We rent laboratory equipment to environmental and food-testing labs. We need an automatic nitrogen evaporator: twelve tubes stand in a heated water bath while nitrogen blows solvent extracts down to the last millilitre before analysis.

1. Volume and price: 200 units a year, at no more than EUR 3,000 each ex works. Tooling may cost EUR 10,000 in all.
2. Tubes: it takes our customers' 150 mL and 50 mL concentrator tubes. Both are 170 mm long, with bodies of 48 and 36 mm and a tail 11 mm across and 26 mm long.
3. End point: each position stops by itself at 1 mL, whatever the solvent, with nobody watching.
4. Heat: any bath temperature up to 95 °C, held within 1 °C, and from 20 to 95 °C within 45 minutes. Low water must cut the heat even if the electronics have failed.
5. Gas: 0.5 L/min for each position, from a site supply of 2 to 8 bar through 8 mm tube. Site gas can carry dirt and water, which the user must be able to see and drain.
6. Vapour leaves through the site's 50 mm exhaust hose. Solvent gets splashed on the housing.
7. Space: a bench place 750 mm wide and 600 mm deep (hoses not counted), under a shelf at 750 mm, in every state of use.
8. Mass: 25 kg dry at most.
9. Connections: 220 V, 1,550 W, by an IEC 60320 C13 cord; a G1/4 drain. It must pass IEC 61010-1.
10. Hard use: hirers snag hoses and lean on things. A 50 N pull on any rear connection, or 50 N on the edge of any cover left open, must do no harm. Covers open and close with one hand and at most 40 N.
11. Turnaround: the hirer lifts out whatever holds the tubes without tools, for cleaning. Our technician reaches every valve and circuit board within 20 minutes, with hand tools.

## Design

**What the brief loads**

The cases that set sizes are a bath at 95 °C, 50 N on the edge of an open cover, 50 N on a snagged hose, and a bath that runs low unattended. The tooling allowance rules out large moulds.

**Design decisions**

1. **Twelve tubes on a 750 × 600 mm place.** I set three rows of four at 65 mm pitch.
   - Two rows of six add 130 mm and make the unit 780 mm wide. Six rows of two make the lid 195 mm longer, and it then stands 859 mm high when open.
   - The console goes beside the bath. In front of it, the depth would be 355 (lid) + 95 (rear ledge) + 205 (console) + 53 (fittings and grip) = 708 mm.
   - The result is 650 mm wide, or 718 mm with the filter at its left end, and 503 mm deep. It is 314 mm high shut and 664 mm open.

2. **Needles that get out of the way without a motor.** The needles hang in a lid hinged on the rear ledge.
   - A motorised lift could follow the falling liquid, but it adds guides, a drive and a controller to a unit that gets knocked about.
   - The price of the lid is a fixed needle height, with the tip 25 mm below the tube's mouth. Each 1.6 mm needle is therefore bent twice, so that its jet runs round the glass and spirals down.

3. **A lid that stays where the hand leaves it.** I estimate the lid at 2.9 kg, which gives 2.9 × 9.81 × 0.172 = 4.9 N·m at the hinge.
   - Two free-stop gas struts of 40 N, with 30 N of friction, act on a lever of 77 mm when open and 5 mm when shut.
   - Lifting takes 4.9/0.355 = 14 N, plus 10 N for the catch. Pushing down from fully open takes about 27 N.
   - The ball on the lid sits high, so that the struts never pass dead centre. Over the last 10 to 15 degrees the lid settles by itself.
   - The struts' full extension is the open stop. A 50 N lean puts 50 × 0.355/0.077 = 230 N on one strut if the other takes none.

4. **Seeing 1 mL under hot water.** Timing depends on the solvent, and weighing would need twelve cells in a bath that buoys the tubes up.
   - I send light across each tail, 20 mm above its bottom. With 1.2 mm glass, that level holds π/4 × 8.6² × 18.8 mm³, less the rounded bottom, or about 1.0 mL.
   - Fibres carry the light from a dry circuit board, so the beams need no electronics under water. The PPSU head that holds them also seats the tube.

5. **A bath that cannot cook itself dry.** The tank is 1 mm stainless 316, and its end sheets run down as legs.
   - It holds at most 8.0 L up to the overflow. Of the 1,550 W allowed, 1,500 W go to the heater: 8.0 × 4.19 × 75/1.5 = 1,680 s, or 28 minutes before losses. A heater 10% under its rating takes 31.
   - The float hangs more than 50 mm above the heater. It breaks the feed to the contactor's coil, whatever the controller does.
   - A manual-reset cut-out has its bulb in a well brazed to the heater.

6. **Vapour and mains kept apart.** An aluminium partition with foam seals divides a wet bay from a dry one. Electrics under the bath would save width but lie under every leak. The heater's terminals have to stay in the wet bay, so a steel roof leads drips past them.
   - The fan draws the vapour through a duct that drains back into the bath.
   - The fan's 0.002 N·m at 4,500 rpm is 0.9 W of shaft power, from a 2 W motor.

7. **Twelve equal gas flows.** Twelve valves stand on one milled manifold, and an orifice in each outlet sets its flow.
   - Together they need 12 × 0.5 = 6 L/min, and the proportional valve gives 10.
   - At 1.5 bar, gas pushes on a 1.2 mm seat with 0.17 N, against 1.5 N from the coil.
   - The filter regulator hangs from the rear panel's left edge, past the end wall. Behind the unit, its bowl would be in view and in reach only from behind. An 8 mm tube leads the gas back across the panel.
   - Pulled down with 50 N at its inlet, 105 mm beyond the first screw, its bracket takes 50 × 105 = 5,250 N·mm. That is about 22 N/mm², in sheet that yields at 160. Pulled backward, it loads that screw with 50 × 157/52 = 151 N.

8. **A housing without moulds.** Injection moulds for panels of this size would use up the tooling allowance. I cut the shell from ABS sheet, bend it hot, bond it and paint it with two-pack polyurethane.
   - The shell is flame-retardant ABS and the lid plain ABS. Acetone and dichloromethane attack both wherever the paint is scratched through. The black ABS bands on front and sides are painted too, since bare they would be open to every splash.
   - The base is 2.5 mm aluminium and weighs 1.9 kg. Steel would weigh 5.4 kg.

9. **Turnaround between hires.** Rack top and guide lift off four tapered pins in one piece. The shelf with the sensor heads stays screwed down, so cleaning under it is slower.
   - Shell and lid come off together after eight screws below, six at the back and four in the hatch.
   - All twelve gas tubes part at one keyed coupling, and the shell's leads at one connector.

**Making, at 200 a year**

- Chassis, tank, rack plates and brackets: laser-cut, and folded where the shape needs it. The tank is TIG welded.
- Deck, console top, lid top, liner and bath rim: routed from plate, with inside corners that suit the cutter.
- Posts, nozzle holders, feet and sensor heads: turned from bar.
- Duct and exhaust spigot: sintered PA12, sealed with epoxy. Their hollow shapes need no tool.
- Gaskets and insulation: flat shapes, nearly all die-cut.
- Bought: glass, heater, valves, fan, struts, hinges, screen, power supply, relays, fittings.

**Assembly**

1. Fit the base with its studs, feet, power supply, relay and circuit boards.
2. Weld and equip the tank, insulate it, add the duct and bolt it down.
3. Mount the partition with the gas train, then the fan and the rear panel.
4. Screw down the shelf, and lay and try the fibres while both bays lie open.
5. Bond and paint the shell. Hinge the lid to it on the bench, and run the tubes in one bundle through a gland and across the hinge.
6. Lower shell and lid, join coupling and connector through the hatch, and set in the rack.

**Check against the brief**

1. Price and tooling: not costed; both sums are needed before release. Sheet construction, sintered ducts, a hand-moved lid and bought units serve both.
2. Tubes: met for 150 mL and, with adapters, for 50 mL in all twelve positions: 48 mm bodies pass 49 mm holes, 36 mm bodies 37 mm adapters, and 11 mm tails 12 mm bores. Each unit needs twelve adapters; the three that the model shows would leave a full batch of 50 mL tubes nine short, so nine more must be added to it.
3. Stop at 1 mL: to be tested with clear, coloured and cloudy extracts.
4. Heat: 28 to 31 minutes before losses, to be tested; so are the 1 °C band and the ABS lid over steam from a bath at 95 °C. Low-water cut without electronics: met.
5. Gas: flow to be tested. Dirt and water seen and drained: met. The bowl hangs 352 − 325 − 16 = 11 mm clear of the left end wall. With the unit at the right of its place, a gap of 750 − 650 = 100 mm leads to it from the front. The bowl is ordered in metal, with a sight glass and a drain, since splashed solvent can make a clear plastic one burst under pressure.
6. Exhaust hose: met, with a 50 mm spigot. Splashes: missed wherever the paint is scratched through; whole paint is to be tested. Outer panels and bands must change to painted aluminium sheet, with mass, price and earthing worked out.
7. Space: met, at 718 × 503 mm with the filter, and 664 mm high with the lid open.
8. Mass: to be weighed. I design for 20 kg, and my sum of the pieces comes nearer 23 kg.
9. Connections: met, with a C14 inlet for the C13 cord and a G1/4 ball valve as drain. Power: 1,500 W of heat plus about 45 W leaves only 5 W, which a plus tolerance on the heater would use up, so it is ordered at +0 −10%; to be measured. IEC 61010-1: to be tested.
10. Lid force: about 24 N up and 27 N down by calculation, to be tested. The 50 N cases: the regulator bracket holds by calculation; bending and twist in the strut brackets under 230 N have to be worked out before release; strut ends, the inserts in the ABS, the rear panel's edge under the regulator bracket, the gas tube across the back and the other rear connections are to be tested. Pushed forward, the open lid yields at 27 N and shuts, so a 50 N lean that way can trap a hand: that need is missed. From 15 degrees up the struts must lock until the closing hand frees them at the grip; the load on their brackets has to be worked out. Below that they must stay free to let the lid settle, since on the 5 mm lever the same lean would put 50 × 0.355/0.005 = 3,550 N on one strut.
11. Holders out without tools: partly missed. Rack top and guide lift out, but the heads that seat the tubes stay screwed down. The seats must move from the heads to the lift-out rack, and the tails' aim at the beams be tested. Twenty-minute access: to be tested; the drained unit must be tipped to reach the lower screws.

**Open points**

The model that follows has none of these changes yet.

- Release waits for: locking struts, lift-out seats, solvent-proof panels, nine more adapters, and the sums for price, tooling and strut brackets.

design.py (build123d, millimetres) builds the pieces and their assembly, and ends with product, the parts list, where each made piece names the folder of its shop programs. Its other words: bodies: what moves as one, the first standing still; joins: how the copies of a body hold; joints: a tree, each at 0 in the pose drawn; holds_by: the pair that keeps a setting, or hand, or load; stops: copies that meet at the end of a range; loops: pins that close a linkage; cables: drawn only; order: each copy with the way it comes from, and how far; show: about six seconds of the product at work; bends: pressed aside as the other moves; carries: the load of its use; yearly: how many are made in a year; spec: the ratings, loads, sizes and flows of such a product; drives: what moves each axis. Part 1 of 4:

FILE: design.py
"""Automatic nitrogen evaporator: twelve tailed vessels in a water bath, under a lid that carries the gas needles."""

import math

from build123d import *


# ---- Housing: flame-retardant ABS sheet, cut, bent hot, solvent bonded, filled and painted
WIDTH, DEPTH, TOP = 650, 450, 308
FOOT_H = 18
WALL_T, CORNER_R = 10, 30
DECK = 240  # height of the bath deck
STEP_X = 120  # the console begins here
PANEL_T, LIP, EDGE_R = 8, 3, 2  # deck and console top: a lip lies on the walls, the rest between them
CUTTER_R = 3  # inside corners of routed panels
BAND_LOW, BAND_HIGH, BAND_SWEEP = 130, 208, 85
BAND_LEFT_END, BAND_RIGHT_END, BAND_SIDE_END = -8, 114, 166
BAND_T, BAND_LAP = 3, 10
INNER_X, INNER_FRONT, BACK = WIDTH / 2 - WALL_T, WALL_T - DEPTH / 2, DEPTH / 2
CLEAT = (16, 30, 15)  # out from the wall, along it, along its screw
FLOOR_CLEATS_Y, FRONT_CLEATS_X, REAR_CLEATS_Z = (-160, 160), (-270, -90, 90, 240), (50, 160, 270)
SCREEN_AT, BUTTON_Y = (222, -84), -190
SCREEN, SCREEN_CASE, SCREEN_VIEW, BEZEL_H = (198, 152), (172, 124), (154, 87), 6
SCREEN_SCREWS = (110, 114)
BUTTON_D, BUTTON_HOLE = 22, 22.2

# ---- Bath
BATH_X, BATH_Y = -104, -60
PITCH, COLUMNS, ROWS = 65, 4, 3
PLACES = [((c - (COLUMNS - 1) / 2) * PITCH, (r - (ROWS - 1) / 2) * PITCH) for c in range(COLUMNS) for r in range(ROWS)]
TANK_L, TANK_W = 286, 242  # inside
RIM, RIM_R, RIM_H, RIM_EDGE_R = (344, 288), 25, 10, 4
RIM_SPIGOT, RIM_DROP = 10, 10  # its width, and how far it reaches below the deck's face
RIM_SCREWS = [(x, y) for x in (-100, 0, 100) for y in (-139, 139)] + [(x, y) for x in (-163, 163) for y in (-50, 50)]
RIM_PLAY = 1.2  # the warm rim grows 0.6 a side
RIM_GASKET_T, RIM_REBATE, RIM_LAND = 2, 1.4, 3  # the land round the spigot bears on the deck and sets the gasket's squeeze
KEY_R = 25  # the opening's rear right corner lets the rack in one way round only
MAGNET_AT, MAGNET = (163, -80), (12, 6)
TANK_T, TANK_FLOOR = 1, 45
GASKET_T, GASKET_SQUEEZE, FLANGE_T, FLANGE_W = 10, 3, 1.5, 12  # the foam takes up the heights of welded tank and bonded shell
TANK_TOP = DECK - RIM_DROP - GASKET_T + GASKET_SQUEEZE - FLANGE_T
TANK_LEG, TANK_STUDS = 30, (164, 95)
STUB_X, DRAIN_Z, OVERFLOW_Z, STUB_D, STUB_L = -95, 35, 160, 9, 34
BOSS_Y, BOSS, BOSS_BORE = 108, (16, 17), 8  # the drain leaves through the floor, by a block welded under it
PORT, PORT_Z, PORT_STUDS = (60, 26), 188, 40  # vapour port in the rear wall, lower than the fan so that the duct drains into the bath
SENSOR_Y, PROBE_Z, FLOAT_Z = 107, 85, 160  # in the right end wall; the float switches 28 under the overflow, below the level that is left with all vessels out
FIBRE_Z, FIBRE_PORT, FIBRE_PITCH = 196, 32, 3.5
TANK_EARTH = (0, 34)
HEATER_Z, HEATER_D, HEATER_PITCH, HEATER_REACH = 58, 8.5, 40, 240  # 0.9 m of heated tube: 6 W/cm2
HEATER_LEGS = [(k - 1.5) * HEATER_PITCH for k in range(4)]
WELL_D, WELL_L, WELL_BRAZE, BULB = 8, 150, 95, (6, 60)  # the cut-out's well is brazed along an inner leg of the heater
WELL_Y = HEATER_LEGS[1] - (HEATER_D + WELL_D) / 2
COVER_W, COVER_REACH, COVER_FALL, COVER_T = 160, 66, 6, 1  # a roof over the heater's terminals
COVER_LIP, COVER_RIDGE, COVER_TOP, COVER_STUDS = 46, 77, 95, [(-45, 87), (45, 87)]
WOOL_T = 10

# ---- Rack and vessels
RACK_TOP, SHELF_T = 221, 1.2  # 23 of each vessel stand out for the fingers
LEG_FLATS, LEG_L, LEG_THREAD = 7, 25, 8  # the shelf is screwed down over the heater, on studs in the tank's floor
AIM = (-7, -3)  # each vessel stands this far off its nozzle: the needle swings in clear of the glass, and its jet meets the wall 34 degrees off the radius
SEATS = [(x + AIM[0], y + AIM[1]) for x, y in PLACES]
RACK_HOLE, SHELF, POSTS, POST_FLATS = 49, (242, 176), (65, 80), 8
PIN_D, PIN_L, PIN_TIP, PIN_HOLE = 5, 8, 2.5, 6  # top and guide lift off the posts' pins in one, and nothing is tied to them
SPACERS, SPACER_D, SPACER_WALL = (74, 88), 8, 1.5
GUIDE, GUIDE_HOLE, SPACER_L = (250, 186), 49.5, 40  # rack top and guide bring a tail within 4.5 of the middle of its seat, which catches 5
HEAD_D, HEAD_H, HEAD_BORE, HEAD_SEAT, HEAD_SCREWS, BEAM_H = 25, 33, 12, 21, 9, 22
HEAD_VENT = (6, 15)  # width and depth of the slot that lets bubbles out
FIBRE_D, FIBRE_HOLE, FIBRE_GRIP = 2, 2.1, 1.9  # glass bundles in an FEP sheath, rated for water, 200 C and R10; potted in the heads, pushed into the block
FIBRE_R, FIBRE_GAP, LANE = 12, 2.2, 26.5  # their tightest bend, their pitch in a bundle, and how far beside each row they run
COMB, COMB_ARCH, COMB_EYE, COMBS_X, COMB_SCREWS = (196, 28, 8), (140, 12), 5.5, (0, 115), 80
RISER_X, TIE_Z = TANK_L / 2 - 16, 152  # the fibres climb the tank's end in one bundle
VESSEL_L, VESSEL_D, SMALL_VESSEL_D, TAIL_D, TAIL_L = 170, 48, 36, 11, 26
GLASS_T, SMALL_GLASS_T, TAIL_GLASS_T = 2.3, 2, 1.2  # even a dry vessel weighs more than the water it displaces
ADAPTER_FLANGE, ADAPTER_H = (55, 2), 47

# ---- Lid: its pieces have their origin on the hinge line, in the middle, with the lid shut
HINGE_Y, OPEN = 130, 88
HINGE_X, HINGE_L, HINGE_LEAF, HINGE_T, KNUCKLE, HINGE_PIN = 160, 50, 20, 1.5, 6, 3
HINGE_SCREW_DROP, FIXED_SCREWS, MOVING_SCREWS = 13, 18, 9
SEAM = 1.5
LEDGE_Y = HINGE_Y + KNUCKLE / 2
LID_HALF, LID_L, LID_R, LID_TOP_T, SKIRT_T = 219, 355, 28, 5, 5
LID_H = TOP - DECK
FINGER_GAP, SEAL_W, SEAL_PLAY = 12, 6, 0.5  # the seal lies inside the skirt, whose lower edge the fingers lift
BULB_WALL, BULB_SQUEEZE = 0.9, 1.2
LINER_DROP, LINER_T = 54, 8
LID_BATH_Y = BATH_Y - HINGE_Y
POCKET_X, POCKET_Y = 178, (-268, -25)
RIB_T, POCKET_END_T, PAD_L, PAD_T = 5, 5, 20, 6
PLATE, PLATE_T, PLATE_GAP = (312, 250), 2, 1.5
PLATE_SCREWS, VENT_X, VENT_PITCH, VENT_HOLE = (128, 96), 145, 48, 8
VENTS = [(x, k * VENT_PITCH) for x in (-VENT_X, VENT_X) for k in range(-2, 3)]
LINER_WINDOW = (236, 170, 10)
GRIP, GRIP_T = (110, 42, 12), 0.8
CATCH_Y, CATCH_SCREWS, STRIKER_SCREWS = -209, 17.5, 10
TUBE_SLOT, TUBE_DROP = (48, 14), 22
TUBE_D, TUBE_PITCH, LEAD_X = 4, 6, 20.5
TUBE_WAYS = [((k // 2 - 2.5) * TUBE_PITCH, (0.5 - k % 2) * TUBE_PITCH) for k in range(len(PLACES))]
GLAND, GLAND_T, GLAND_GRIP, LEAD_HOLE = (62, 26, 4), 2, 0.2, 3
HOLDER_L, HOLDER_STUB, HOLDER_BORE, NEEDLE_SEAT = 22, 8, 2.2, 6
HOLDER_NECK, HOLDER_FLAT, NECK_PLAY = (6.5, PLATE_T - 0.2), 2.6, 0.1  # the flat keeps the needle's aim
NEEDLE_D, NEEDLE_WALL, NEEDLE_R, NEEDLE_TIP = 1.6, 0.2, 4, 4
NEEDLE_BENDS, NEEDLE_CLOCK = [(7, 0, 40), (4, -130, 60)], 35  # straight, turn and angle of each bend; the first leans this far from x toward the hinge

# ---- Struts
STRUT_X, STRUT_L, STROKE, BALL_D, BALL_RISE, STUD_D, STUD_L = 198, 265, 100, 8, 9, 6, 10
BRACKET_T, BRACKET_W, BRACKET_H, BRACKET_BALL, BRACKET_TOE, BRACKET_SCREWS = 2.5, 34, 22, 14, 8, (2, 10)
LID_BALL = (-80, -14)  # above the line from the strut's foot to the hinge, so that the struts always lift
BRIDGE_SCREWS, BRIDGE_H, BRIDGE_FOOT, BRIDGE_EAR = 44, 16, 16, (10, 8)  # the lid's bracket
LID = Location((BATH_X, HINGE_Y, TOP), (-OPEN, 0, 0))
STRUT_HEAD = (LID * Pos(0, *LID_BALL)).position
STRUT_FOOT_Z = DECK + BRACKET_BALL
STRUT_FOOT_Y = STRUT_HEAD.Y - math.sqrt(STRUT_L**2 - (STRUT_HEAD.Z - STRUT_FOOT_Z) ** 2)
STRUT_WAY = (STRUT_HEAD - Vector(BATH_X, STRUT_FOOT_Y, STRUT_FOOT_Z)).normalized()

# ---- Chassis: aluminium sheet
FEET = [(x, y) for x in (-225, 285) for y in (-195, 195)]  # the left pair stands under the tank's end
FOOT_D, FOOT_NECK, FOOT_PAD = 54, 42, (40, 3, 1)  # the pad: across, thick, let in
BASE_T, SHEET_T, FIT = 2.5, 1.5, 0.5
FLOOR = FOOT_H + BASE_T
FOLD = 20  # width of folded flanges
REAR_Y, REAR_SCREWS_X = BACK - SHEET_T, (-180, 0, 180)
PARTITION_X, PARTITION_Y, PARTITION_TOP = 130, (-206, REAR_Y), 230  # its dry face
PARTITION_STUDS_Y, PARTITION_SCREWS_Z, FLANGE_HOLE = (-170, 0, 170), (60, 190), 12
FIBRE_WAY, SIGNAL_WAY, MAINS_WAY, FAN_WAY, GROMMET_HOLE = (-160, 110), (-50, 55), (185, 50), (190, 200), 20
SPONGE_T, SPONGE_H, SPONGE_SQUEEZE = 10, 12, 3  # it seals the partition to the shell
HATCH_AT, HATCH_WINDOW, HATCH, HATCH_SCREWS = (215, 222), (136, 116), (166, 146), (152, 132)
INLET_AT, INLET_CUT, INLET_SCREWS = (258, 116), (27.5, 47.5), 20  # IEC 60320 C14
CUTOUT_AT, CUTOUT_BODY, CUTOUT_SCREWS, RESET_D = (205, 125), (44, 36, 30), 14, 7  # it is reset from outside
AIR_SLOT, AIR_IN_Z = (50, 3.5), 52  # air comes in low in the rear panel and leaves by the hatch
WET_VENTS = [(-20, AIR_IN_Z), (-20, 270)]  # the wet bay breathes on its own
FAN_Z, FAN_S, FAN_T, FAN_SCREWS, FAN_BORE = 207, 60, 25, 50, 57
DUCT_T, DUCT_FLANGE, DUCT_BOSS = 1.6, (98, 42, 4), (11, 10)  # a boss, across and long, holds each of the fan's inserts
FAN_PLAY, FAN_LEAD, DUCT_INSERT_DEPTH = 0.3, (4.5, 8), 8  # the fan lies in a pocket of the duct; its leads are potted in a hole behind the flange
FAN_GASKET, FAN_GASKET_T = (70, 70, 7), 3  # one on each side of the rear panel
FAN_FLANGE, FAN_FLANGE_T, FAN_LIP = (76, 76, 10), 4, 2  # of duct and spigot: the lip lands on the panel and sets the gasket's squeeze
DUCT_GASKET_T, DUCT_STOP = 3, (9.5, 2)  # the stops land on the tank and set the gasket's squeeze
SPIGOT_D, SPIGOT_L, SPIGOT_T = 50, 32, 2  # for 50 mm exhaust hose
G14, G14_PITCH, G14_HOLE = 13.16, 1.337, 13.5  # G1/4 pipe thread

# ---- Gas train: the filter regulator hangs outside on the rear panel, the rest on the partition
GAS_X, GAS_Z, DOSER_Y = 155, 88, 20
REGULATOR_AT, REGULATOR_REACH = (-352, 113), 25  # past the left end, where the bowl is seen and reached from the front
REGULATOR_BODY, REGULATOR_NECK, DOSER_BODY, DOSER_SCREWS = (40, 40, 30), 30, (40, 30, 30), 9
SHELF_BRACKET, SHELF_END, SHELF_SCREWS = (52, 152, 26), 26, [(64, 16), (116, 16)]  # its end lies beyond the regulator's neck, its screws toward the unit's middle
MANIFOLD_AT, MANIFOLD_L, MANIFOLD_Y, MANIFOLD_H = (45, 166), 220, (-16, 19), 28
VALVE_PITCH, VALVE_PORTS, VALVE_SCREWS, VALVE_LIFT = 16, 4.5, 11, 0.6
VALVES_X = [(k - (len(PLACES) - 1) / 2) * VALVE_PITCH for k in range(len(PLACES))]
GALLERY_D, GALLERY_Z, PORT_D, MANIFOLD_SCREWS = 11.8, 12, 2, [(x, 11) for x in (-96, -32, 32, 96)]
COUPLING_AT, COUPLING_D, COUPLING_PITCH = (186, 266), 36, 8.5  # all twelve tubes part at one keyed coupling, just inside the hatch
COUPLING_WAYS = [((1.5 - i) * COUPLING_PITCH, (1.5 - j) * COUPLING_PITCH) for i in range(4) for j in range(4) if i in (1, 2) or j in (1, 2)]

# ---- Electrics, on the floor of the dry bay
SUPPLY_AT, SUPPLY, SUPPLY_SCREWS = (248, 54), (129, 97, 30), (105, 77)
SINK_AT, SINK, SINK_STUDS, RELAY_SCREWS = (240, 156), (60, 50, 40), 36, 23.8
EARTH_AT, BOND_AT = (205, 193), (180, 190)  # the mains earth has a stud to itself; the bonds share the other
PANEL_EARTH = (225, 60)
CLIP_X, CLIPS_Y, CLIP_D, CLIP_T, CLIP_REACH = 98, (140, 70), 6, 1.2, 11  # they hold the heater's leads to the floor of the wet bay
CONTACTOR_AT, CONTACTOR_SCREWS = (135, 52), 30  # on the partition
CONNECTOR_AT, CONNECTOR = (165, 211), (20, 30, 10)  # the shell's leads part here, just inside the hatch
LEAD_WAY, LEAD_WAY_D = (158, 242), 4  # the lid switch's lead comes to it through the tunnel wall
BOARD_T, STANDOFF_L = 1.6, 12
BOARD_Z = FOOT_H + STANDOFF_L
CONTROL_AT, CONTROL, CONTROL_SCREWS = (247, -94), (100, 160), (90, 150)
OPTICS_AT, OPTICS, OPTICS_SCREWS = (164, -134), (56, 124), (46, 114)
EYE_PITCH, EYE_ROWS, BLOCK_X = 8, 5, -8  # emitters and receivers stand in two rows under the fibre block
EYES_Y = [(k - (len(PLACES) - 1) / 2) * EYE_PITCH for k in range(len(PLACES))]
BLOCK, BLOCK_SCREWS, EYE_POCKET = (20, 112, 12), 51, (6, 3)
VALVE_SOCKETS = [(-42, -60 + 11 * k) for k in range(len(PLACES))]  # on the control board
SOCKETS = {"supply": (26, 70), "relay": (-24, 72), "fan": (-11, 72), "doser": (2, 72), "button": (42, 52), "screen": (42, 35), "transducer": (42, 17), "gas switch": (42, 3), "lid switch": (42, -10), "float": (42, -23), "probe": (42, -36), "contactor": (42, -54), "optics": (-10, -72)}
OPTICS_SOCKET = (22, -32)

# ---- Holes and edges
BREAK = 0.5
CLEAR_M3, CLEAR_M4, CLEAR_M6, CLEAR_M8 = 3.4, 4.5, 6.4, 9
WASHER_M3, WASHER_M4 = (3.2, 7, 0.5), (4.3, 9, 0.8)
TOOTHED_M4, TOOTHED_M14 = (4.3, 8, 0.8), (15, 24, 1)
WELD_STUD_L, STUD_FLANGE, WELD_COLLAR = 12, 0.8, 5.5  # the collar is the flange with its weld
INSERT_M3, INSERT_M4, CLINCH_M3, CLINCH_M4, STUD_M4, STANDOFF_M3 = 4, 5, 4.2, 5.4, 4, 4.2

UP = (Align.CENTER, Align.CENTER, Align.MIN)
DOWN = (Align.CENTER, Align.CENTER, Align.MAX)
SIDES = (-1, 1)


def corners(x, y, about=(0, 0)):
    """Four places, x and y to each side of a point."""
    return [(about[0] + i * x, about[1] + j * y) for i in SIDES for j in SIDES]


def grid(span, about=(0, 0)):
    return corners(span[0] / 2, span[1] / 2, about)


def grown(size, by):
    """Length, width and corner radius of a rounded rectangle, moved out all round."""
    return size[0] + 2 * by, size[1] + 2 * by, size[2] + by


def strip(outside, thickness, radius):
    """Section of a bent sheet, from the corners of its outer face, which turn to the left."""
    outer = [Vector(p) for p in outside]
    normals = [Vector(a.Y - b.Y, b.X - a.X).normalized() for a, b in zip(outer, outer[1:])]
    inner = [p + (m + n) * thickness / (1 + m.dot(n)) for p, m, n in zip(outer, normals[:1] + normals, normals + normals[-1:])]
    sides = [[(p.X, p.Y, r)[:3 if 0 < k < len(side) - 1 else 2] for k, p in enumerate(side)] for side, r in ((outer, radius + thickness), (inner[::-1], radius))]
    return outline(*sides[0], *sides[1])


def outline(*points):
    """A face from corners (x, y) or (x, y, radius), anticlockwise."""
    with BuildSketch() as face:
        Polygon(*[p[:2] for p in points], align=None)
        for x, y, radius in (p for p in points if len(p) == 3):
            fillet(face.vertices().sort_by_distance((x, y, 0))[0], radius)
    return face.sketch


def turned(*points):
    """Half section (radius, z) of a round piece, to revolve about z."""
    with BuildSketch(Plane.XZ) as half:
        add(outline(*points))
    return half.sketch


def drilled(d, depth):
    """Half section of a blind hole with the drill's point, going down from z = 0."""
    return turned((0, 0), (0, -depth - 0.3 * d), (d / 2, -depth), (d / 2, 0))


def blind(d, depth, thread=None, thread_depth=0):
    """The room that a drill, and then a tap, leaves."""
    with BuildPart() as hole:
        revolve(drilled(d, depth), Axis.Z)
        if thread:
            Cylinder(thread / 2, thread_depth, align=DOWN)
    return hole.part


def facing(at, way, x_dir=None):
    """A place whose z axis points the given way."""
    return Plane(at, x_dir=x_dir, z_dir=way).location


# ======== Housing


def band_window(tip, way, swept_low):
    """One leg of a band's opening: from its tip it runs the given way, and one long edge sweeps round to the tip."""
    straight, swept = (BAND_HIGH, BAND_LOW) if swept_low else (BAND_LOW, BAND_HIGH)
    run = math.sqrt(BAND_SWEEP**2 - (BAND_SWEEP - (BAND_HIGH - BAND_LOW)) ** 2)
    with BuildSketch() as window:
        with BuildLine():
            Polyline((tip, straight), (tip + way * WIDTH, straight), (tip + way * WIDTH, swept), (tip + way * run, swept))
            TangentArc((tip + way * run, swept), (tip, straight), tangent=(-way, 0))
        make_face()
    return window.sketch


def make_wall():
    """Front and both sides in one sheet, bent hot at the two corners."""
    half = WIDTH / 2
    with BuildPart() as wall:
        with BuildSketch(Plane.XY.offset(FOOT_H)):
            add(strip([(-half, BACK), (-half, -BACK), (half, -BACK), (half, BACK)], WALL_T, CORNER_R - WALL_T))
        extrude(amount=TOP - LIP - FOOT_H)
        with Locations((STEP_X, LEDGE_Y, DECK - LIP)):
            Box(WIDTH, DEPTH, TOP, align=(Align.MAX, Align.MAX, Align.MIN), mode=Mode.SUBTRACT)
        with BuildSketch(Plane.XZ.offset(BACK)):
            add(band_window(BAND_LEFT_END, -1, True))
            add(band_window(BAND_RIGHT_END, 1, False))
        extrude(amount=CORNER_R, dir=(0, 1, 0), mode=Mode.SUBTRACT)
        for side in SIDES:
            with BuildSketch(Plane.YZ.offset(side * half)):
                add(band_window(BAND_SIDE_END, -1, True))
            extrude(amount=CORNER_R, dir=(-side, 0, 0), mode=Mode.SUBTRACT)
    return wall.part


def band(outside):
    with BuildPart() as piece:
        with BuildSketch(Plane.XY.offset(BAND_LOW - BAND_LAP)):
            add(strip(outside, BAND_T, CORNER_R - WALL_T - BAND_T))
        extrude(amount=BAND_HIGH - BAND_LOW + 2 * BAND_LAP)
    return piece.part


def make_left_band():
    return band([(-INNER_X, BAND_SIDE_END + BAND_LAP), (-INNER_X, INNER_FRONT), (BAND_LEFT_END + BAND_LAP, INNER_FRONT)])


def make_right_band():
    return band([(BAND_RIGHT_END - BAND_LAP, INNER_FRONT), (INNER_X, INNER_FRONT), (INNER_X, BAND_SIDE_END + BAND_LAP)])


DECK_OPENING = (TANK_L + 2 * (RIM_SPIGOT + RIM_PLAY), TANK_W + 2 * (RIM_SPIGOT + RIM_PLAY), RIM_SPIGOT + CUTTER_R)
DECK_INSERTS = [(BATH_X + side * (STRUT_X + BRACKET_SCREWS[0]), STRUT_FOOT_Y + k * BRACKET_SCREWS[1]) for side in SIDES for k in SIDES]
CATCH_INSERTS = [(BATH_X + side * CATCH_SCREWS, CATCH_Y) for side in SIDES]
RIM_HOLE = 4.2  # wide, so that the rim's screws move with it


def deck_outline(inset=0):
    return outline((inset - WIDTH / 2, inset - BACK, CORNER_R - inset), (STEP_X, inset - BACK), (STEP_X, LEDGE_Y), (inset - WIDTH / 2, LEDGE_Y))


def make_deck():
    """Its top face is z = 0."""
    with BuildPart() as deck:
        extrude(deck_outline(), amount=-LIP)
        top = deck.faces().sort_by(Axis.Z)[-1]
        fillet([e for e in top.edges() if e.center().X < STEP_X - 1 and e.center().Y < LEDGE_Y - 1], EDGE_R)
        with BuildSketch(Plane.XY.offset(-LIP)):
            add(deck_outline(WALL_T))
        extrude(amount=LIP - PANEL_T)
        with BuildSketch():
            with Locations((BATH_X, BATH_Y)):
                RectangleRounded(*DECK_OPENING)
            with Locations(*DECK_INSERTS):
                Circle(INSERT_M4 / 2)
            with Locations(*CATCH_INSERTS):
                Circle(INSERT_M3 / 2)
            with Locations(*[(BATH_X + x, BATH_Y + y) for x, y in RIM_SCREWS]):
                Circle(RIM_HOLE / 2)
        extrude(amount=-PANEL_T, mode=Mode.SUBTRACT)
    return deck.part


SCREEN_CUT = (SCREEN_CASE[0] + 1, SCREEN_CASE[1] + 1, CUTTER_R + 1)
NOTCH_L, NOTCH_R = HINGE_L + 4, 1.5


def console_outline():
    half, seam = WIDTH / 2, HINGE_Y + SEAM / 2
    return outline((STEP_X, -BACK), (half, -BACK, CORNER_R), (half, BACK), (-half, BACK), (-half, seam), (STEP_X, seam, CUTTER_R + 1))


def console_spigot():
    x, y = STEP_X + WALL_T + 2, LEDGE_Y + WALL_T + 2  # the cutter's corner clears that of the two walls
    return outline((x, INNER_FRONT), (INNER_X, INNER_FRONT, CORNER_R - WALL_T), (INNER_X, REAR_Y), (-INNER_X, REAR_Y), (-INNER_X, y), (x, y, 6))


def hinge_notch():
    """Room for a knuckle, about the hinge line."""
    with BuildSketch() as room:
        RectangleRounded(NOTCH_L, KNUCKLE + 0.6, NOTCH_R + 0.1)
    return room.sketch


def make_console_top():
    """Console and rear ledge in one panel; its top face is z = 0."""
    with BuildPart() as top:
        extrude(console_outline(), amount=-LIP)
        fillet(top.faces().sort_by(Axis.Z)[-1].edges(), EDGE_R)
        with BuildSketch(Plane.XY.offset(-LIP)):
            add(console_spigot())
        extrude(amount=LIP - PANEL_T)
        with BuildSketch():
            with Locations(SCREEN_AT):
                RectangleRounded(*SCREEN_CUT)
            with Locations((SCREEN_AT[0], BUTTON_Y)):
                Circle(BUTTON_HOLE / 2)
            with Locations(*[(BATH_X + side * HINGE_X, HINGE_Y) for side in SIDES]):
                add(hinge_notch())
        extrude(amount=-PANEL_T, mode=Mode.SUBTRACT)
    return top.part


STEP_H = TOP - LIP - DECK + PANEL_T


def make_step_wall():
    """Lies flat: x runs back from the front wall, y up from the deck's underside."""
    with BuildPart() as wall:
        with BuildSketch():
            add(outline((0, 0), (LEDGE_Y - INNER_FRONT, 0), (LEDGE_Y - INNER_FRONT, STEP_H), (0, STEP_H)))
        extrude(amount=WALL_T)
    return wall.part


def hinge_wall(left, right, low, screws):
    """One of the two walls that face each other under the hinge line, lying flat; the line is y = 0."""
    with BuildPart() as wall:
        with BuildSketch():
            add(outline((left, low), (right, low), (right, -LIP), (left, -LIP)))
            with Locations((0, -TUBE_DROP)):
                SlotOverall(*TUBE_SLOT, mode=Mode.SUBTRACT)
            with Locations(*hinge_holes(screws)):
                Circle(INSERT_M4 / 2, mode=Mode.SUBTRACT)
        extrude(amount=WALL_T)
    return wall.part


def hinge_holes(screws):
    return [(side * HINGE_X + k * screws, -HINGE_SCREW_DROP) for side in SIDES for k in SIDES]


def make_ledge_wall():
    return hinge_wall(-INNER_X - BATH_X, STEP_X + WALL_T - BATH_X, -LIP - STEP_H, FIXED_SCREWS)


def make_tunnel_wall():
    """Stands over the partition and shuts the ledge off from the dry bay. It lies flat: x runs back, y up."""
    front, low, high = LEDGE_Y + WALL_T, DECK - PANEL_T, TOP - PANEL_T
    with BuildPart() as wall:
        with BuildSketch():
            add(outline((front, low), (REAR_Y, low), (REAR_Y, high), (front, high)))
            add(holes((COUPLING_D + 0.5, [COUPLING_AT]), (LEAD_WAY_D, [LEAD_WAY])), mode=Mode.SUBTRACT)
        extrude(amount=WALL_T)
    return wall.part


def make_tube_gland():
    """Behind the ledge wall's slot it grips each tube and the lid switch's lead, and keeps the vapour out of the housing."""
    with BuildPart() as gland:
        with BuildSketch():
            RectangleRounded(*GLAND)
            add(holes((TUBE_D - GLAND_GRIP, TUBE_WAYS), (LEAD_HOLE, [(LEAD_X, 0)])), mode=Mode.SUBTRACT)
        extrude(amount=GLAND_T)
    return gland.part


def make_cleat():
    """Bonded inside the wall; the base or the rear panel bears on z = 0."""
    with BuildPart() as cleat:
        Box(*CLEAT, align=DOWN)
        Hole(INSERT_M4 / 2)
    return cleat.part


RIM_OPENING, RIM_SPIGOT_SIZE = (TANK_L, TANK_W, 2 * CUTTER_R), (TANK_L + 2 * RIM_SPIGOT, TANK_W + 2 * RIM_SPIGOT, DECK_OPENING[2])
RIM_LAND_SIZE = grown(RIM_SPIGOT_SIZE, RIM_LAND)
RIM_PILOT, MAGNET_POCKET = (2.3, 6.8), (MAGNET[0] + 0.2, MAGNET[1] + 0.1)


def keyed_opening(play=0, radius=RIM_OPENING[2]):
    x, y = TANK_L / 2 - play, TANK_W / 2 - play
    return outline((-x, -y, radius), (x, -y, radius), (x, y, KEY_R), (-x, y, radius))


def make_bath_rim():
    """Lies on the deck at z = 0; its spigot keeps the hot tank off the ABS."""
    with BuildPart() as rim:
        with BuildSketch():
            RectangleRounded(*RIM, RIM_R)
        extrude(amount=RIM_H)
        fillet(rim.edges().group_by(Axis.Z)[-1], RIM_EDGE_R)
        with BuildSketch():
            RectangleRounded(*RIM_SPIGOT_SIZE)
        extrude(amount=-RIM_DROP)
        with BuildSketch():
            Rectangle(*RIM)
            RectangleRounded(*RIM_LAND_SIZE, mode=Mode.SUBTRACT)
        extrude(amount=RIM_REBATE, mode=Mode.SUBTRACT)
        extrude(keyed_opening(), amount=RIM_H + RIM_DROP, both=True, mode=Mode.SUBTRACT)
        with Locations(*[facing((x, y, RIM_REBATE), (0, 0, -1)) for x, y in RIM_SCREWS]):
            add(blind(*RIM_PILOT), mode=Mode.SUBTRACT)
        with Locations((*MAGNET_AT, RIM_REBATE)):
            Cylinder(MAGNET_POCKET[0] / 2, MAGNET_POCKET[1], align=UP, mode=Mode.SUBTRACT)
    return rim.part


def make_rim_gasket():
    """Lies in the rim's rebate, round the deck's opening and round each screw, and keeps spills out of the housing."""
    with BuildPart() as gasket:
        with BuildSketch():
            RectangleRounded(*grown((*RIM, RIM_R), -FIT))
            RectangleRounded(*grown(RIM_LAND_SIZE, FIT), mode=Mode.SUBTRACT)
            add(holes((3, RIM_SCREWS)), mode=Mode.SUBTRACT)
        extrude(amount=RIM_GASKET_T)
    return gasket.part


FOOT_PROFILE = [(FOOT_NECK / 2, 0), (FOOT_NECK / 2, -8), (FOOT_D / 2, -12), (FOOT_D / 2, -15), (FOOT_D / 2 - 1, FOOT_PAD[1] - FOOT_PAD[2] - FOOT_H)]


FOOT_THREAD, FOOT_RECESS = 8, FOOT_PAD[0] + 0.4


def make_foot():
    """Bears on the base at z = 0; tapped M8."""
    sole = FOOT_PROFILE[-1][1]
    with BuildPart() as foot:
        revolve(turned((FOOT_THREAD / 2, 0), (FOOT_THREAD / 2, sole + FOOT_PAD[2]), (FOOT_RECESS / 2, sole + FOOT_PAD[2]), (FOOT_RECESS / 2, sole), *FOOT_PROFILE[::-1]), Axis.Z)
    return foot.part


def make_foot_pad():
    with BuildPart() as pad:
        Cylinder(FOOT_PAD[0] / 2, FOOT_PAD[1], align=UP)
    return pad.part


# ======== Lid


def lid_outline(inset, rear):
    half, front, radius = LID_HALF - inset, inset - LID_L, LID_R - inset
    return outline((-half, front, radius), (half, front, radius), (half, rear), (-half, rear))


LID_INSIDE_Y = -KNUCKLE / 2 - WALL_T


def make_lid_top():
    with BuildPart() as top:
        extrude(lid_outline(0, -SEAM / 2), amount=-LIP)
        fillet(top.faces().sort_by(Axis.Z)[-1].edges(), EDGE_R)
        with BuildSketch(Plane.XY.offset(-LIP)):
            add(lid_outline(SKIRT_T, LID_INSIDE_Y))
        extrude(amount=LIP - LID_TOP_T)
        with BuildSketch():
            with Locations(*[(side * HINGE_X, 0) for side in SIDES]):
                add(hinge_notch())
        extrude(amount=-LID_TOP_T, mode=Mode.SUBTRACT)
    return top.part


def lid_border(inset, width, rear):
    """A strip along the lid's sides and front."""
    half, front = LID_HALF - inset, inset - LID_L
    return strip([(-half, rear), (-half, front), (half, front), (half, rear)], width, LID_R - inset - width)


def make_lid_skirt():
    with BuildPart() as skirt:
        with BuildSketch(Plane.XY.offset(-LIP)):
            add(lid_border(0, SKIRT_T, -SEAM / 2))
        extrude(amount=LIP + FINGER_GAP - LID_H)
    return skirt.part


def make_lid_back():
    return hinge_wall(SKIRT_T - LID_HALF, LID_HALF - SKIRT_T, LINER_T - LINER_DROP, MOVING_SCREWS)


LID_ROOM = LINER_DROP - LINER_T - LID_TOP_T
POCKET_W = LID_HALF - SKIRT_T - POCKET_X


def slab(length, width, thickness):
    with BuildPart() as piece:
        with BuildSketch():
            Rectangle(length, width, align=Align.MIN)
        extrude(amount=thickness)
    return piece.part


def make_lid_rib():
    """The inner wall of a strut's pocket, from the lid's back to its front."""
    return slab(LID_L - SKIRT_T + LID_INSIDE_Y, LID_ROOM, RIB_T)


def make_pocket_end():
    return slab(POCKET_W, LID_ROOM, POCKET_END_T)


PAD_HOLE = (STRUT_X + BRACKET_SCREWS[0] - POCKET_X - POCKET_W / 2, 0)


def make_strut_pad():
    with BuildPart() as pad:
        Box(POCKET_W, PAD_L, PAD_T, align=UP)
        with Locations(PAD_HOLE):
            Hole(INSERT_M4 / 2)
    return pad.part


LINER_RECESS = (PLATE[0] + 2 * PLATE_GAP, PLATE[1] + 2 * PLATE_GAP, CUTTER_R + 1)
STRIKER_INSERTS = [(side * STRIKER_SCREWS, CATCH_Y - HINGE_Y) for side in SIDES]
VENT_ROOM = 14
STRUT_WINDOW = (POCKET_W - SEAL_W - SEAL_PLAY, POCKET_Y[1] - POCKET_Y[0], CUTTER_R + 0.5)  # the web outside it carries the seal
STRUT_WINDOWS = [(side * (POCKET_X + STRUT_WINDOW[0] / 2), sum(POCKET_Y) / 2) for side in SIDES]


def liner_outline():
    return lid_outline(SKIRT_T, -KNUCKLE / 2)


def make_lid_liner():
    """Its face toward the bath is z = 0."""
    with BuildPart() as liner:
        extrude(liner_outline(), amount=LINER_T)
        with BuildSketch():
            with Locations((0, LID_BATH_Y)):
                RectangleRounded(*LINER_RECESS)
        extrude(amount=PLATE_T, mode=Mode.SUBTRACT)
        with BuildSketch():
            with Locations((0, LID_BATH_Y)):
                RectangleRounded(*LINER_WINDOW)
                with Locations(*VENTS):
                    Circle(VENT_ROOM / 2)
                with Locations(*corners(*PLATE_SCREWS)):
                    Circle(INSERT_M4 / 2)
            with Locations(*STRUT_WINDOWS):
                RectangleRounded(*STRUT_WINDOW)
            with Locations(*STRIKER_INSERTS):
                Circle(INSERT_M3 / 2)
        extrude(amount=LINER_T, mode=Mode.SUBTRACT)
    return liner.part


def make_nozzle_plate():
    with BuildSketch() as d_hole:
        Circle(HOLDER_NECK[0] / 2 + NECK_PLAY)
        split(bisect_by=Plane.XZ.offset(-HOLDER_FLAT - NECK_PLAY))
    with BuildPart() as plate:
        with BuildSketch():
            RectangleRounded(*PLATE, CUTTER_R)
            with Locations(*PLACES):
                add(d_hole.sketch, mode=Mode.SUBTRACT)
            with Locations(*VENTS):
                Circle(VENT_HOLE / 2, mode=Mode.SUBTRACT)
            with Locations(*corners(*PLATE_SCREWS)):
                Circle(CLEAR_M4 / 2, mode=Mode.SUBTRACT)
        extrude(amount=PLATE_T)
    return plate.part


HOLDER_FLATS, HOLDER_NOSE = 8, [(1.75, -HOLDER_L), (3, 3 - HOLDER_L), (3, -5.5), (5, -3.5), (5, 0)]
HOLDER_THREAD, HOLDER_RELIEF, HOLDER_SEAT_D, HOLDER_BORE_L = 5, (3.9, 1.5), NEEDLE_D + 0.05, HOLDER_STUB + HOLDER_L - NEEDLE_SEAT - 2
HOLDER_TAIL = [(HOLDER_THREAD / 2, HOLDER_STUB - 0.5), (HOLDER_THREAD / 2 - 0.5, HOLDER_STUB)]


def make_nozzle_holder():
    """Its shoulder bears on the plate at z = 0; the neck's flat clocks it there, and the elbow is its nut."""
    neck, land, relief, run = HOLDER_NECK[0] / 2, HOLDER_NECK[1], HOLDER_RELIEF[0] / 2, HOLDER_NECK[1] + HOLDER_RELIEF[1]
    with BuildPart() as holder:
        revolve(turned((0, -HOLDER_L), *HOLDER_NOSE, (neck, 0), (neck, land), (relief, land), (relief, run), (HOLDER_THREAD / 2, run), *HOLDER_TAIL, (0, HOLDER_STUB)), Axis.Z)
        add(hexagon(HOLDER_FLATS, -HOLDER_L, HOLDER_STUB), mode=Mode.INTERSECT)
        with Locations((0, HOLDER_FLAT, 0)):
            Box(HOLDER_FLATS, HOLDER_FLATS, HOLDER_STUB, align=(Align.CENTER, Align.MIN, Align.MIN), mode=Mode.SUBTRACT)
        Hole(HOLDER_SEAT_D / 2)
        with Locations((0, 0, HOLDER_STUB)):
            add(blind(HOLDER_BORE, HOLDER_BORE_L), mode=Mode.SUBTRACT)
    return holder.part


def make_needle():
    """A hook of two bends: the first carries the tip toward the glass, the second lays the jet along it, so that it spirals down, spins the liquid and rinses the wall."""
    point, way, toward = Vector(), Vector(0, 0, -1), Vector(1, 0, 0)
    with BuildPart() as needle:
        with BuildLine() as path:
            for straight, turn, angle in NEEDLE_BENDS:
                start = Line(point, point + way * straight) @ 1
                toward = toward.rotate(Axis((0, 0, 0), way), turn)
                centre, pivot = start + toward * NEEDLE_R, Axis((0, 0, 0), way.cross(toward))
                toward = toward.rotate(pivot, angle)
                point = centre - toward * NEEDLE_R
                way = TangentArc(start, point, tangent=way) % 1
            Line(point, point + way * NEEDLE_TIP)
        with BuildSketch():
            Circle(NEEDLE_D / 2)
            Circle(NEEDLE_D / 2 - NEEDLE_WALL, mode=Mode.SUBTRACT)
        sweep(path=path.wire())
    return needle.part


def make_grip_strip():
    """An angle over the lid's front edge, where the hand pushes it shut; the origin is that edge."""
    with BuildPart() as grip:
        with BuildSketch(Plane.YZ):
            add(strip([(GRIP[1], GRIP_T), (-GRIP_T, GRIP_T), (-GRIP_T, -GRIP[2])], GRIP_T, EDGE_R))
        extrude(amount=GRIP[0] / 2, both=True)
    return grip.part


HEEL, BRIDGE_BALL = -BALL_RISE - BRACKET_T, -LID_BALL[1] - LID_TOP_T - PAD_T


def make_strut_bracket():
    """The ball stands over the origin; a lock nut holds its stud in the upright."""
    with BuildPart() as bracket:
        with BuildSketch(Plane.XZ):
            add(strip([(HEEL, BRACKET_H), (HEEL, 0), (BRACKET_TOE, 0)], BRACKET_T, BRACKET_T))
        extrude(amount=BRACKET_W / 2, both=True)
        fillet(bracket.edges().filter_by(Axis.X).group_by(Axis.Z)[-1], 8)
        fillet(bracket.edges().filter_by(Axis.Z).group_by(Axis.X)[-1], 4)
        with Locations(*[(BRACKET_SCREWS[0], k * BRACKET_SCREWS[1]) for k in SIDES]):
            Hole(CLEAR_M4 / 2)
        with Locations(facing((0, 0, BRACKET_BALL), (1, 0, 0))):
            Hole(CLEAR_M6 / 2)
    return bracket.part


def make_lid_bracket():
    """A bridge between two pads, whose faces are z = 0; its ear holds the ball close under the lid's top."""
    half, edge, ear, tip = BRIDGE_SCREWS + BRIDGE_FOOT / 2, 2 * BRACKET_T, BRIDGE_EAR[0], BRIDGE_BALL - BRIDGE_EAR[1]
    with BuildPart() as bracket:
        with BuildSketch(Plane.YZ.offset(HEEL)):
            add(outline((-half, edge), (-ear, edge, 2), (-ear, tip, 6), (ear, tip, 6), (ear, edge, 2), (half, edge), (half, BRIDGE_H, 4), (-half, BRIDGE_H, 4)))
        extrude(amount=BRACKET_T)
        with BuildSketch(*[Plane.XZ.offset(side * BRIDGE_SCREWS) for side in SIDES]):
            add(strip([(HEEL, edge + 1), (HEEL, 0), (BRACKET_TOE, 0)], BRACKET_T, BRACKET_T))
        extrude(amount=BRIDGE_FOOT / 2, both=True)
        fillet(bracket.edges().filter_by(Axis.Z).group_by(Axis.X)[-1], 4)
        with Locations(*[(BRACKET_SCREWS[0], side * BRIDGE_SCREWS) for side in SIDES]):
            Hole(CLEAR_M4 / 2)
        with Locations(facing((0, 0, BRIDGE_BALL), (1, 0, 0))):
            Hole(CLEAR_M6 / 2)
    return bracket.part


def make_rim_seal():
    """Stuck to the liner, just inside the skirt; its hollow bulb gives under the lid's own weight."""
    rear = -KNUCKLE / 2
    with BuildPart() as seal:
        for wall, mode in ((0, Mode.ADD), (BULB_WALL, Mode.SUBTRACT)):
            with BuildPart(mode=mode) as bulb:
                with BuildSketch(Plane.XY.offset(-LINER_DROP - wall)):
                    add(lid_border(SKIRT_T + SEAL_PLAY + wall, SEAL_W - 2 * wall, rear))
                extrude(amount=LINER_DROP - LID_H - BULB_SQUEEZE + 2 * wall)
                fillet([e for e in bulb.edges().group_by(Axis.Z)[0] if e.center().Y < rear - 1], SEAL_W / 2 - 0.2 - wall)
    return seal.part


def hinge_leaf(side, knuckles, screws):
    """A leaf of the shut hinge, hanging from the pin, which lies along x."""
    step = HINGE_L / 5
    with BuildPart() as leaf:
        with BuildSketch(Plane.XZ.offset(-side * (KNUCKLE - HINGE_T) / 2)):
            add(outline((-HINGE_L / 2, -HINGE_LEAF, 2), (HINGE_L / 2, -HINGE_LEAF, 2), (HINGE_L / 2, -KNUCKLE / 2), (-HINGE_L / 2, -KNUCKLE / 2)))
            with Locations(*[(k * step, 0) for k in knuckles]):
                Rectangle(step - 0.2, KNUCKLE, align=(Align.CENTER, Align.MAX))
            with Locations(*[(k * screws, -HINGE_SCREW_DROP) for k in SIDES]):
                Circle(CLEAR_M4 / 2, mode=Mode.SUBTRACT)
        extrude(amount=HINGE_T / 2, both=True)
        with Locations(*[(k * step, 0, 0) for k in knuckles]):
            Cylinder(KNUCKLE / 2, step - 0.2, rotation=(0, 90, 0))
    return leaf.part


def make_hinge_fixed_leaf():
    with BuildPart() as leaf:
        add(hinge_leaf(1, (-2, 0, 2), FIXED_SCREWS))
        Cylinder(HINGE_PIN / 2, HINGE_L, rotation=(0, 90, 0))
    return leaf.part


def make_hinge_moving_leaf():
    with BuildPart() as leaf:
        add(hinge_leaf(-1, (-1, 1), MOVING_SCREWS))
        Cylinder(HINGE_PIN / 2 + 0.03, HINGE_L, rotation=(0, 90, 0), mode=Mode.SUBTRACT)
    return leaf.part


STRUT_TUBE, STRUT_ROD, STRUT_END = (15, 130), 6, 16


def ball_socket(way):
    """About the ball's middle; its shank points along x."""
    with BuildPart() as socket:
        with Locations((0, 0, -0.3 * BALL_D)):
            Cylinder(6.5, BALL_D, align=UP)
        fillet(socket.edges().group_by(Axis.Z)[-1], 2.5)
        with Locations(facing((way * 5, 0, 1.6), (way, 0, 0))):
            Cylinder(3.9, STRUT_END - 5, align=UP)
        Sphere(BALL_D / 2 + 0.05, mode=Mode.SUBTRACT)
    return socket.part


def make_ball_stud():
    with BuildPart() as stud:
        Sphere(BALL_D / 2)
        Cylinder(2.2, BALL_RISE, align=DOWN)
        with BuildSketch(Plane.XY.offset(-BALL_RISE)):
            RegularPolygon(4, 6, major_radius=False)
        extrude(amount=3)
        with Locations((0, 0, -BALL_RISE)):
            Cylinder(STUD_D / 2, STUD_L, align=DOWN)
    return stud.part


PISTON_X, PISTON_L = STRUT_END + STRUT_TUBE[1] - 14, 8  # fully out, the piston lies against the rod's guide


def make_strut_tube():
    with BuildPart() as tube:
        with Locations(facing((STRUT_END, 0, 0), (1, 0, 0))):
            Cylinder(STRUT_TUBE[0] / 2, STRUT_TUBE[1], align=UP)
        fillet(tube.edges().filter_by(GeomType.CIRCLE), 1.5)
        with Locations(facing((PISTON_X, 0, 0), (1, 0, 0))):
            Cylinder(STRUT_TUBE[0] / 2 - 1, STROKE + PISTON_L, align=DOWN, mode=Mode.SUBTRACT)
            Cylinder(STRUT_ROD / 2 + 0.03, STRUT_TUBE[1], align=UP, mode=Mode.SUBTRACT)
        add(ball_socket(1))
    return tube.part


def make_strut_rod():
    with BuildPart() as rod:
        with Locations(facing((PISTON_X, 0, 0), (1, 0, 0))):
            Cylinder(STRUT_TUBE[0] / 2 - 1.04, PISTON_L, align=DOWN)
            Cylinder(STRUT_ROD / 2, STRUT_L - STRUT_END - PISTON_X, align=UP)
        with Locations((STRUT_L, 0, 0)):
            add(ball_socket(-1))
    return rod.part


CATCH_T, CATCH_BALL_Z = 1.5, 5.5


def make_catch():
    """Two sprung balls in barrels; the striker's tongue goes between them."""
    with BuildPart() as barrel:
        revolve(turned((0, 2.1), (2.3, 2.1, 1.3), (2.3, 3.5), (3.5, 3.5), (3.5, 13.5), (0, 13.5)), Axis.Z)
    with BuildPart() as catch:
        with BuildSketch():
            SlotOverall(43, 8)
            with Locations(*[(side * CATCH_SCREWS, 0) for side in SIDES]):
                Circle(CLEAR_M3 / 2, mode=Mode.SUBTRACT)
        extrude(amount=CATCH_T)
        for side in SIDES:
            with Locations((side * 8.5, 0, 0)):
                Box(8, 5, CATCH_BALL_Z, align=UP)
            with Locations(facing((0, 0, CATCH_BALL_Z), (side, 0, 0))):
                add(barrel.part)
    return catch.part


def make_striker():
    reach = LID_H - LINER_DROP - CATCH_T - 0.5
    with BuildPart() as striker:
        with BuildSketch():
            SlotOverall(28, 8)
            with Locations(*[(side * STRIKER_SCREWS, 0) for side in SIDES]):
                Circle(CLEAR_M3 / 2, mode=Mode.SUBTRACT)
        extrude(amount=CATCH_T)
        with BuildSketch(Plane.XZ):
            add(outline((-2.05, CATCH_T), (2.05, CATCH_T), (2.05, reach, 1.5), (-2.05, reach, 1.5)))
        extrude(amount=4, both=True)
    return striker.part


def make_screen():
    """The bezel lies on the console at z = 0."""
    with BuildPart() as screen:
        with BuildSketch():
            RectangleRounded(*SCREEN, 8)
        extrude(amount=BEZEL_H)
        fillet(screen.edges().group_by(Axis.Z)[-1], 2)
        with BuildSketch():
            RectangleRounded(*SCREEN_CASE, CUTTER_R + 1)
        extrude(amount=-PANEL_T)
        with BuildSketch():
            RectangleRounded(SCREEN_CASE[0] - 12, SCREEN_CASE[1] - 24, 5)
        extrude(amount=-26)
        with Locations((0, 0, BEZEL_H)):
            Box(*SCREEN_VIEW, 1, align=DOWN, mode=Mode.SUBTRACT)
        with Locations(*[(x, y, -PANEL_T) for x, y in grid(SCREEN_SCREWS)]):
            Cylinder(1.5, 6, align=UP, mode=Mode.SUBTRACT)
    return screen.part


def make_screen_glass():
    with BuildPart() as glass:
        with Locations((0, 0, BEZEL_H)):
            Box(*SCREEN_VIEW, 1, align=DOWN)
    return glass.part


BUTTON_HEAD, BUTTON_RING, BUTTON_CAP, BUTTON_TRAVEL = (25, 2.2), (17.1, 19.4, 1), (17, -0.3, 2.5), 3
BUTTON_THREAD_L, BUTTON_BEHIND, BUTTON_TAB_L, BUTTON_TABS = 16, 30, 7, [(-5.5, 0), (0, 0), (5.5, 0), (0, -5.5), (0, 5.5)]


def make_button():
    barrel, (head, high) = BUTTON_D / 2, (BUTTON_HEAD[0] / 2, BUTTON_HEAD[1])
    with BuildPart() as button:
        revolve(turned((0, -BUTTON_BEHIND), (barrel - 1, -BUTTON_BEHIND), (barrel - 1, -BUTTON_THREAD_L), (barrel, -BUTTON_THREAD_L), (barrel, 0), (head, 0), (head, high - 0.8), (head - 0.8, high), (0, high)), Axis.Z)
        with Locations((0, 0, high)):
            CounterBoreHole(BUTTON_RING[0] / 2, BUTTON_RING[1] / 2, BUTTON_RING[2], high - BUTTON_CAP[1] + BUTTON_TRAVEL)
        with Locations(*[(x, y, -BUTTON_BEHIND) for x, y in BUTTON_TABS]):
            Box(0.5, 2.8, BUTTON_TAB_L, align=DOWN)
    return button.part


def make_button_ring():
    with BuildPart() as ring:
        with Locations((0, 0, BUTTON_HEAD[1])):
            add(make_washer(*BUTTON_RING), rotation=(180, 0, 0))
    return ring.part


def make_button_cap():
    d, low, high = BUTTON_CAP
    with BuildPart() as cap:
        revolve(turned((0, low), (d / 2, low), (d / 2, high, 0.25), (0, high)), Axis.Z)
    return cap.part


def grommet(hole, bore, flange, lip, panel):
    """The panel lies between z = 0 and its thickness below."""
    with BuildPart() as ring:
        revolve(turned((bore / 2, -panel - lip), (flange / 2, -panel - lip, 0.7 * lip), (flange / 2, -panel), (hole / 2, -panel), (hole / 2, 0), (flange / 2, 0), (flange / 2, lip, 0.7 * lip), (bore / 2, lip)), Axis.Z)
    return ring.part


def make_vent_grommet():
    return grommet(VENT_HOLE, 4, 11, 1.5, PLATE_T)

# ======== Chassis

CLEAT_X, CLEAT_Y = INNER_X - CLEAT[0] / 2, INNER_FRONT + CLEAT[0] / 2
BASE_SCREWS = [(side * CLEAT_X, y) for side in SIDES for y in FLOOR_CLEATS_Y] + [(x, CLEAT_Y) for x in FRONT_CLEATS_X]
SILL_SCREWS = [(x, BACK - FLANGE_HOLE) for x in REAR_SCREWS_X]
REAR_SCREWS = [(side * CLEAT_X, z) for side in SIDES for z in REAR_CLEATS_Z]
PARTITION_SCREWS = [(PARTITION_X - FLANGE_HOLE, z) for z in PARTITION_SCREWS_Z]
TANK_FEET = corners(*TANK_STUDS, (BATH_X, BATH_Y))
PARTITION_FEET = [(PARTITION_X - FLANGE_HOLE, y) for y in PARTITION_STUDS_Y]
SINK_FEET = [(SINK_AT[0] + side * SINK_STUDS, SINK_AT[1]) for side in SIDES]
SUPPLY_FEET = grid(SUPPLY_SCREWS[::-1], SUPPLY_AT)  # the supply lies along y
CLIP_FEET = [(CLIP_X - CLIP_REACH, y) for y in CLIPS_Y]
BASE_STUDS = TANK_FEET + PARTITION_FEET + SINK_FEET + CLIP_FEET + [EARTH_AT, BOND_AT]
BOARD_POSTS = grid(CONTROL_SCREWS, CONTROL_AT) + grid(OPTICS_SCREWS, OPTICS_AT)
FAN_HOLES = corners(FAN_SCREWS / 2, FAN_SCREWS / 2)
WATER_PORTS = [(BATH_X + STUB_X, z) for z in (DRAIN_Z, OVERFLOW_Z)]
REGULATOR_SEAT = REGULATOR_AT[1] + REGULATOR_BODY[2] / 2
SHELF_NUTS = [(REGULATOR_AT[0] + x, REGULATOR_SEAT + z) for x, z in SHELF_SCREWS]
CUTOUT_HOLES = [(CUTOUT_AT[0] + side * CUTOUT_SCREWS, CUTOUT_AT[1]) for side in SIDES]


def holes(*sets):
    """Round holes, from pairs of a diameter and its places."""
    with BuildSketch() as pattern:
        for d, places in sets:
            with Locations(*places):
                Circle(d / 2)
    return pattern.sketch


def make_base_plate():
    """Closed under the electrics, so that nothing burning can drop out."""
    half, front, radius = INNER_X - FIT, INNER_FRONT + FIT, CORNER_R - WALL_T - FIT
    with BuildPart() as base:
        with BuildSketch():
            add(outline((-half, front, radius), (half, front, radius), (half, BACK), (-half, BACK)))
            add(holes((CLEAR_M8, FEET), (CLEAR_M4, BASE_SCREWS + SILL_SCREWS), (STUD_M4, BASE_STUDS)), mode=Mode.SUBTRACT)
            add(holes((STANDOFF_M3, BOARD_POSTS), (CLEAR_M3, SUPPLY_FEET)), mode=Mode.SUBTRACT)
            add(holes((8, [(BATH_X + STUB_X, HINGE_Y)])), mode=Mode.SUBTRACT)  # a weep hole in the wet bay
        extrude(amount=BASE_T)
    return base.part


def make_rear_panel():
    with BuildPart() as panel:
        with BuildSketch(Plane.YZ):
            add(strip([(BACK - FOLD, FLOOR), (BACK, FLOOR), (BACK, TOP - LIP - FIT)], SHEET_T, SHEET_T))
        extrude(amount=INNER_X - FIT, both=True)
        with BuildSketch(Plane.XZ.offset(-BACK)):
            add(holes((CLEAR_M4, REAR_SCREWS + PARTITION_SCREWS + [(BATH_X + x, FAN_Z + z) for x, z in FAN_HOLES]), (FAN_BORE, [(BATH_X, FAN_Z)])))
            add(holes((G14_HOLE, WATER_PORTS + [(GAS_X, GAS_Z)]), (CLINCH_M4, grid(HATCH_SCREWS, HATCH_AT) + SHELF_NUTS), (STUD_M4, [PANEL_EARTH])))
            add(holes((RESET_D + 1, [CUTOUT_AT]), (CLEAR_M4, CUTOUT_HOLES)))
            with Locations((HATCH_AT[0], AIR_IN_Z)):
                with GridLocations(100, 7, 2, 6):
                    SlotOverall(*AIR_SLOT)
            with Locations(*WET_VENTS):
                with GridLocations(1, 7, 1, 4):
                    SlotOverall(*AIR_SLOT)
            with Locations(HATCH_AT):
                RectangleRounded(*HATCH_WINDOW, 8)
            with Locations(INLET_AT):
                RectangleRounded(*INLET_CUT, 2)
                with Locations(*[(side * INLET_SCREWS, 0) for side in SIDES]):
                    Circle(CLINCH_M3 / 2)
        extrude(amount=SHEET_T, dir=(0, -1, 0), mode=Mode.SUBTRACT)
        with Locations(*[(x, y, FLOOR) for x, y in SILL_SCREWS]):
            Cylinder(CLINCH_M4 / 2, SHEET_T, align=UP, mode=Mode.SUBTRACT)
    return panel.part


def make_hatch():
    """Gives a hand the way to the relay, and to the tube coupling and the connector of the shell, which then lifts off with its lid."""
    with BuildPart() as hatch:
        with BuildSketch():
            RectangleRounded(*HATCH, 6)
            add(holes((CLEAR_M4, grid(HATCH_SCREWS))), mode=Mode.SUBTRACT)
            with GridLocations(62, 10, 2, 10):
                SlotOverall(*AIR_SLOT, mode=Mode.SUBTRACT)
        extrude(amount=SHEET_T)
    return hatch.part


WAYS = [FIBRE_WAY, SIGNAL_WAY, MAINS_WAY, FAN_WAY]
CONTACTOR_NUTS = [(CONTACTOR_AT[0] + side * CONTACTOR_SCREWS, CONTACTOR_AT[1]) for side in SIDES]
GAS_SCREWS = [(MANIFOLD_AT[0] + x, MANIFOLD_AT[1] + y) for x, y in MANIFOLD_SCREWS] + [(DOSER_Y + side * DOSER_SCREWS, GAS_Z) for side in SIDES]


def make_partition():
    """Parts the wet bay from the dry one and carries the gas train."""
    x, (front, rear), toe = PARTITION_X, PARTITION_Y, PARTITION_X - FOLD
    with BuildPart() as partition:
        with BuildSketch(Plane.XY.offset(FLOOR + 5)):
            add(strip([(toe, front), (x, front), (x, rear), (toe, rear)], SHEET_T, SHEET_T))
        extrude(amount=PARTITION_TOP - FLOOR - 5)
        with BuildSketch(Plane.XZ.offset(-front - 6)):
            add(strip([(toe, FLOOR), (x, FLOOR), (x, FLOOR + 5)], SHEET_T, SHEET_T))
        extrude(amount=BACK - FOLD - front - 8, dir=(0, 1, 0))
        with BuildSketch(Plane.YZ.offset(x)):
            add(holes((GROMMET_HOLE, WAYS), (CLINCH_M4, CONTACTOR_NUTS), (CLEAR_M4, GAS_SCREWS)))
        extrude(amount=-SHEET_T, mode=Mode.SUBTRACT)
        with BuildSketch(Plane.XZ.offset(-rear)):
            add(holes((CLINCH_M4, PARTITION_SCREWS)))
        extrude(amount=SHEET_T, dir=(0, -1, 0), mode=Mode.SUBTRACT)
        with Locations(*[(*at, FLOOR) for at in PARTITION_FEET]):
            Cylinder(CLEAR_M4 / 2, SHEET_T, align=UP, mode=Mode.SUBTRACT)
    return partition.part


SPONGE_TOP = DECK - PANEL_T + SPONGE_SQUEEZE


def make_top_seal():
    """Stuck along the partition's wet face; the step, ledge and tunnel walls come down on it."""
    return slab(PARTITION_Y[1] - PARTITION_Y[0] - 2 * SHEET_T, SPONGE_H, SPONGE_T)


def make_front_seal():
    """Stuck on the partition's front flange, x = 0; it fills the gap to the wall, and is narrower behind the band."""
    wide, step = PARTITION_Y[0] - INNER_FRONT + SPONGE_SQUEEZE, BAND_LOW - BAND_LAP
    with BuildPart() as seal:
        with BuildSketch():
            add(outline((0, FLOOR), (wide, FLOOR), (wide, step - 10), (wide - BAND_T, step), (wide - BAND_T, SPONGE_TOP), (0, SPONGE_TOP)))
        extrude(amount=SPONGE_T)
    return seal.part


def make_screen_clamp():
    """Screwed to the screen's back; its outer edge bears under the console top."""
    with BuildPart() as clamp:
        with BuildSketch():
            add(outline((-65, -6, 3), (65, -6, 3), (65, 16, 3), (-65, 16, 3)))
            add(holes((CLEAR_M3, [(side * SCREEN_SCREWS[0] / 2, 0) for side in SIDES])), mode=Mode.SUBTRACT)
        extrude(amount=SHEET_T)
    return clamp.part


# ======== Tank: its pieces have their origin under the middle of the bath

TANK_BOTTOM, TANK_SIDE = TANK_FLOOR - TANK_T, TANK_W / 2 + TANK_T
END_HALF = TANK_SIDE + 2  # a land for the fillet weld
SENSOR_HOLE, STUB_SEAT, HEATER_THREAD = 10.2, 10, 14
STUB_HOLE, HEATER_GLANDS = STUB_SEAT + 0.2, (HEATER_LEGS[0], HEATER_LEGS[-1])
SENSOR_PLACES = [(SENSOR_Y, PROBE_Z), (SENSOR_Y, FLOAT_Z), (WELL_Y, HEATER_Z)]
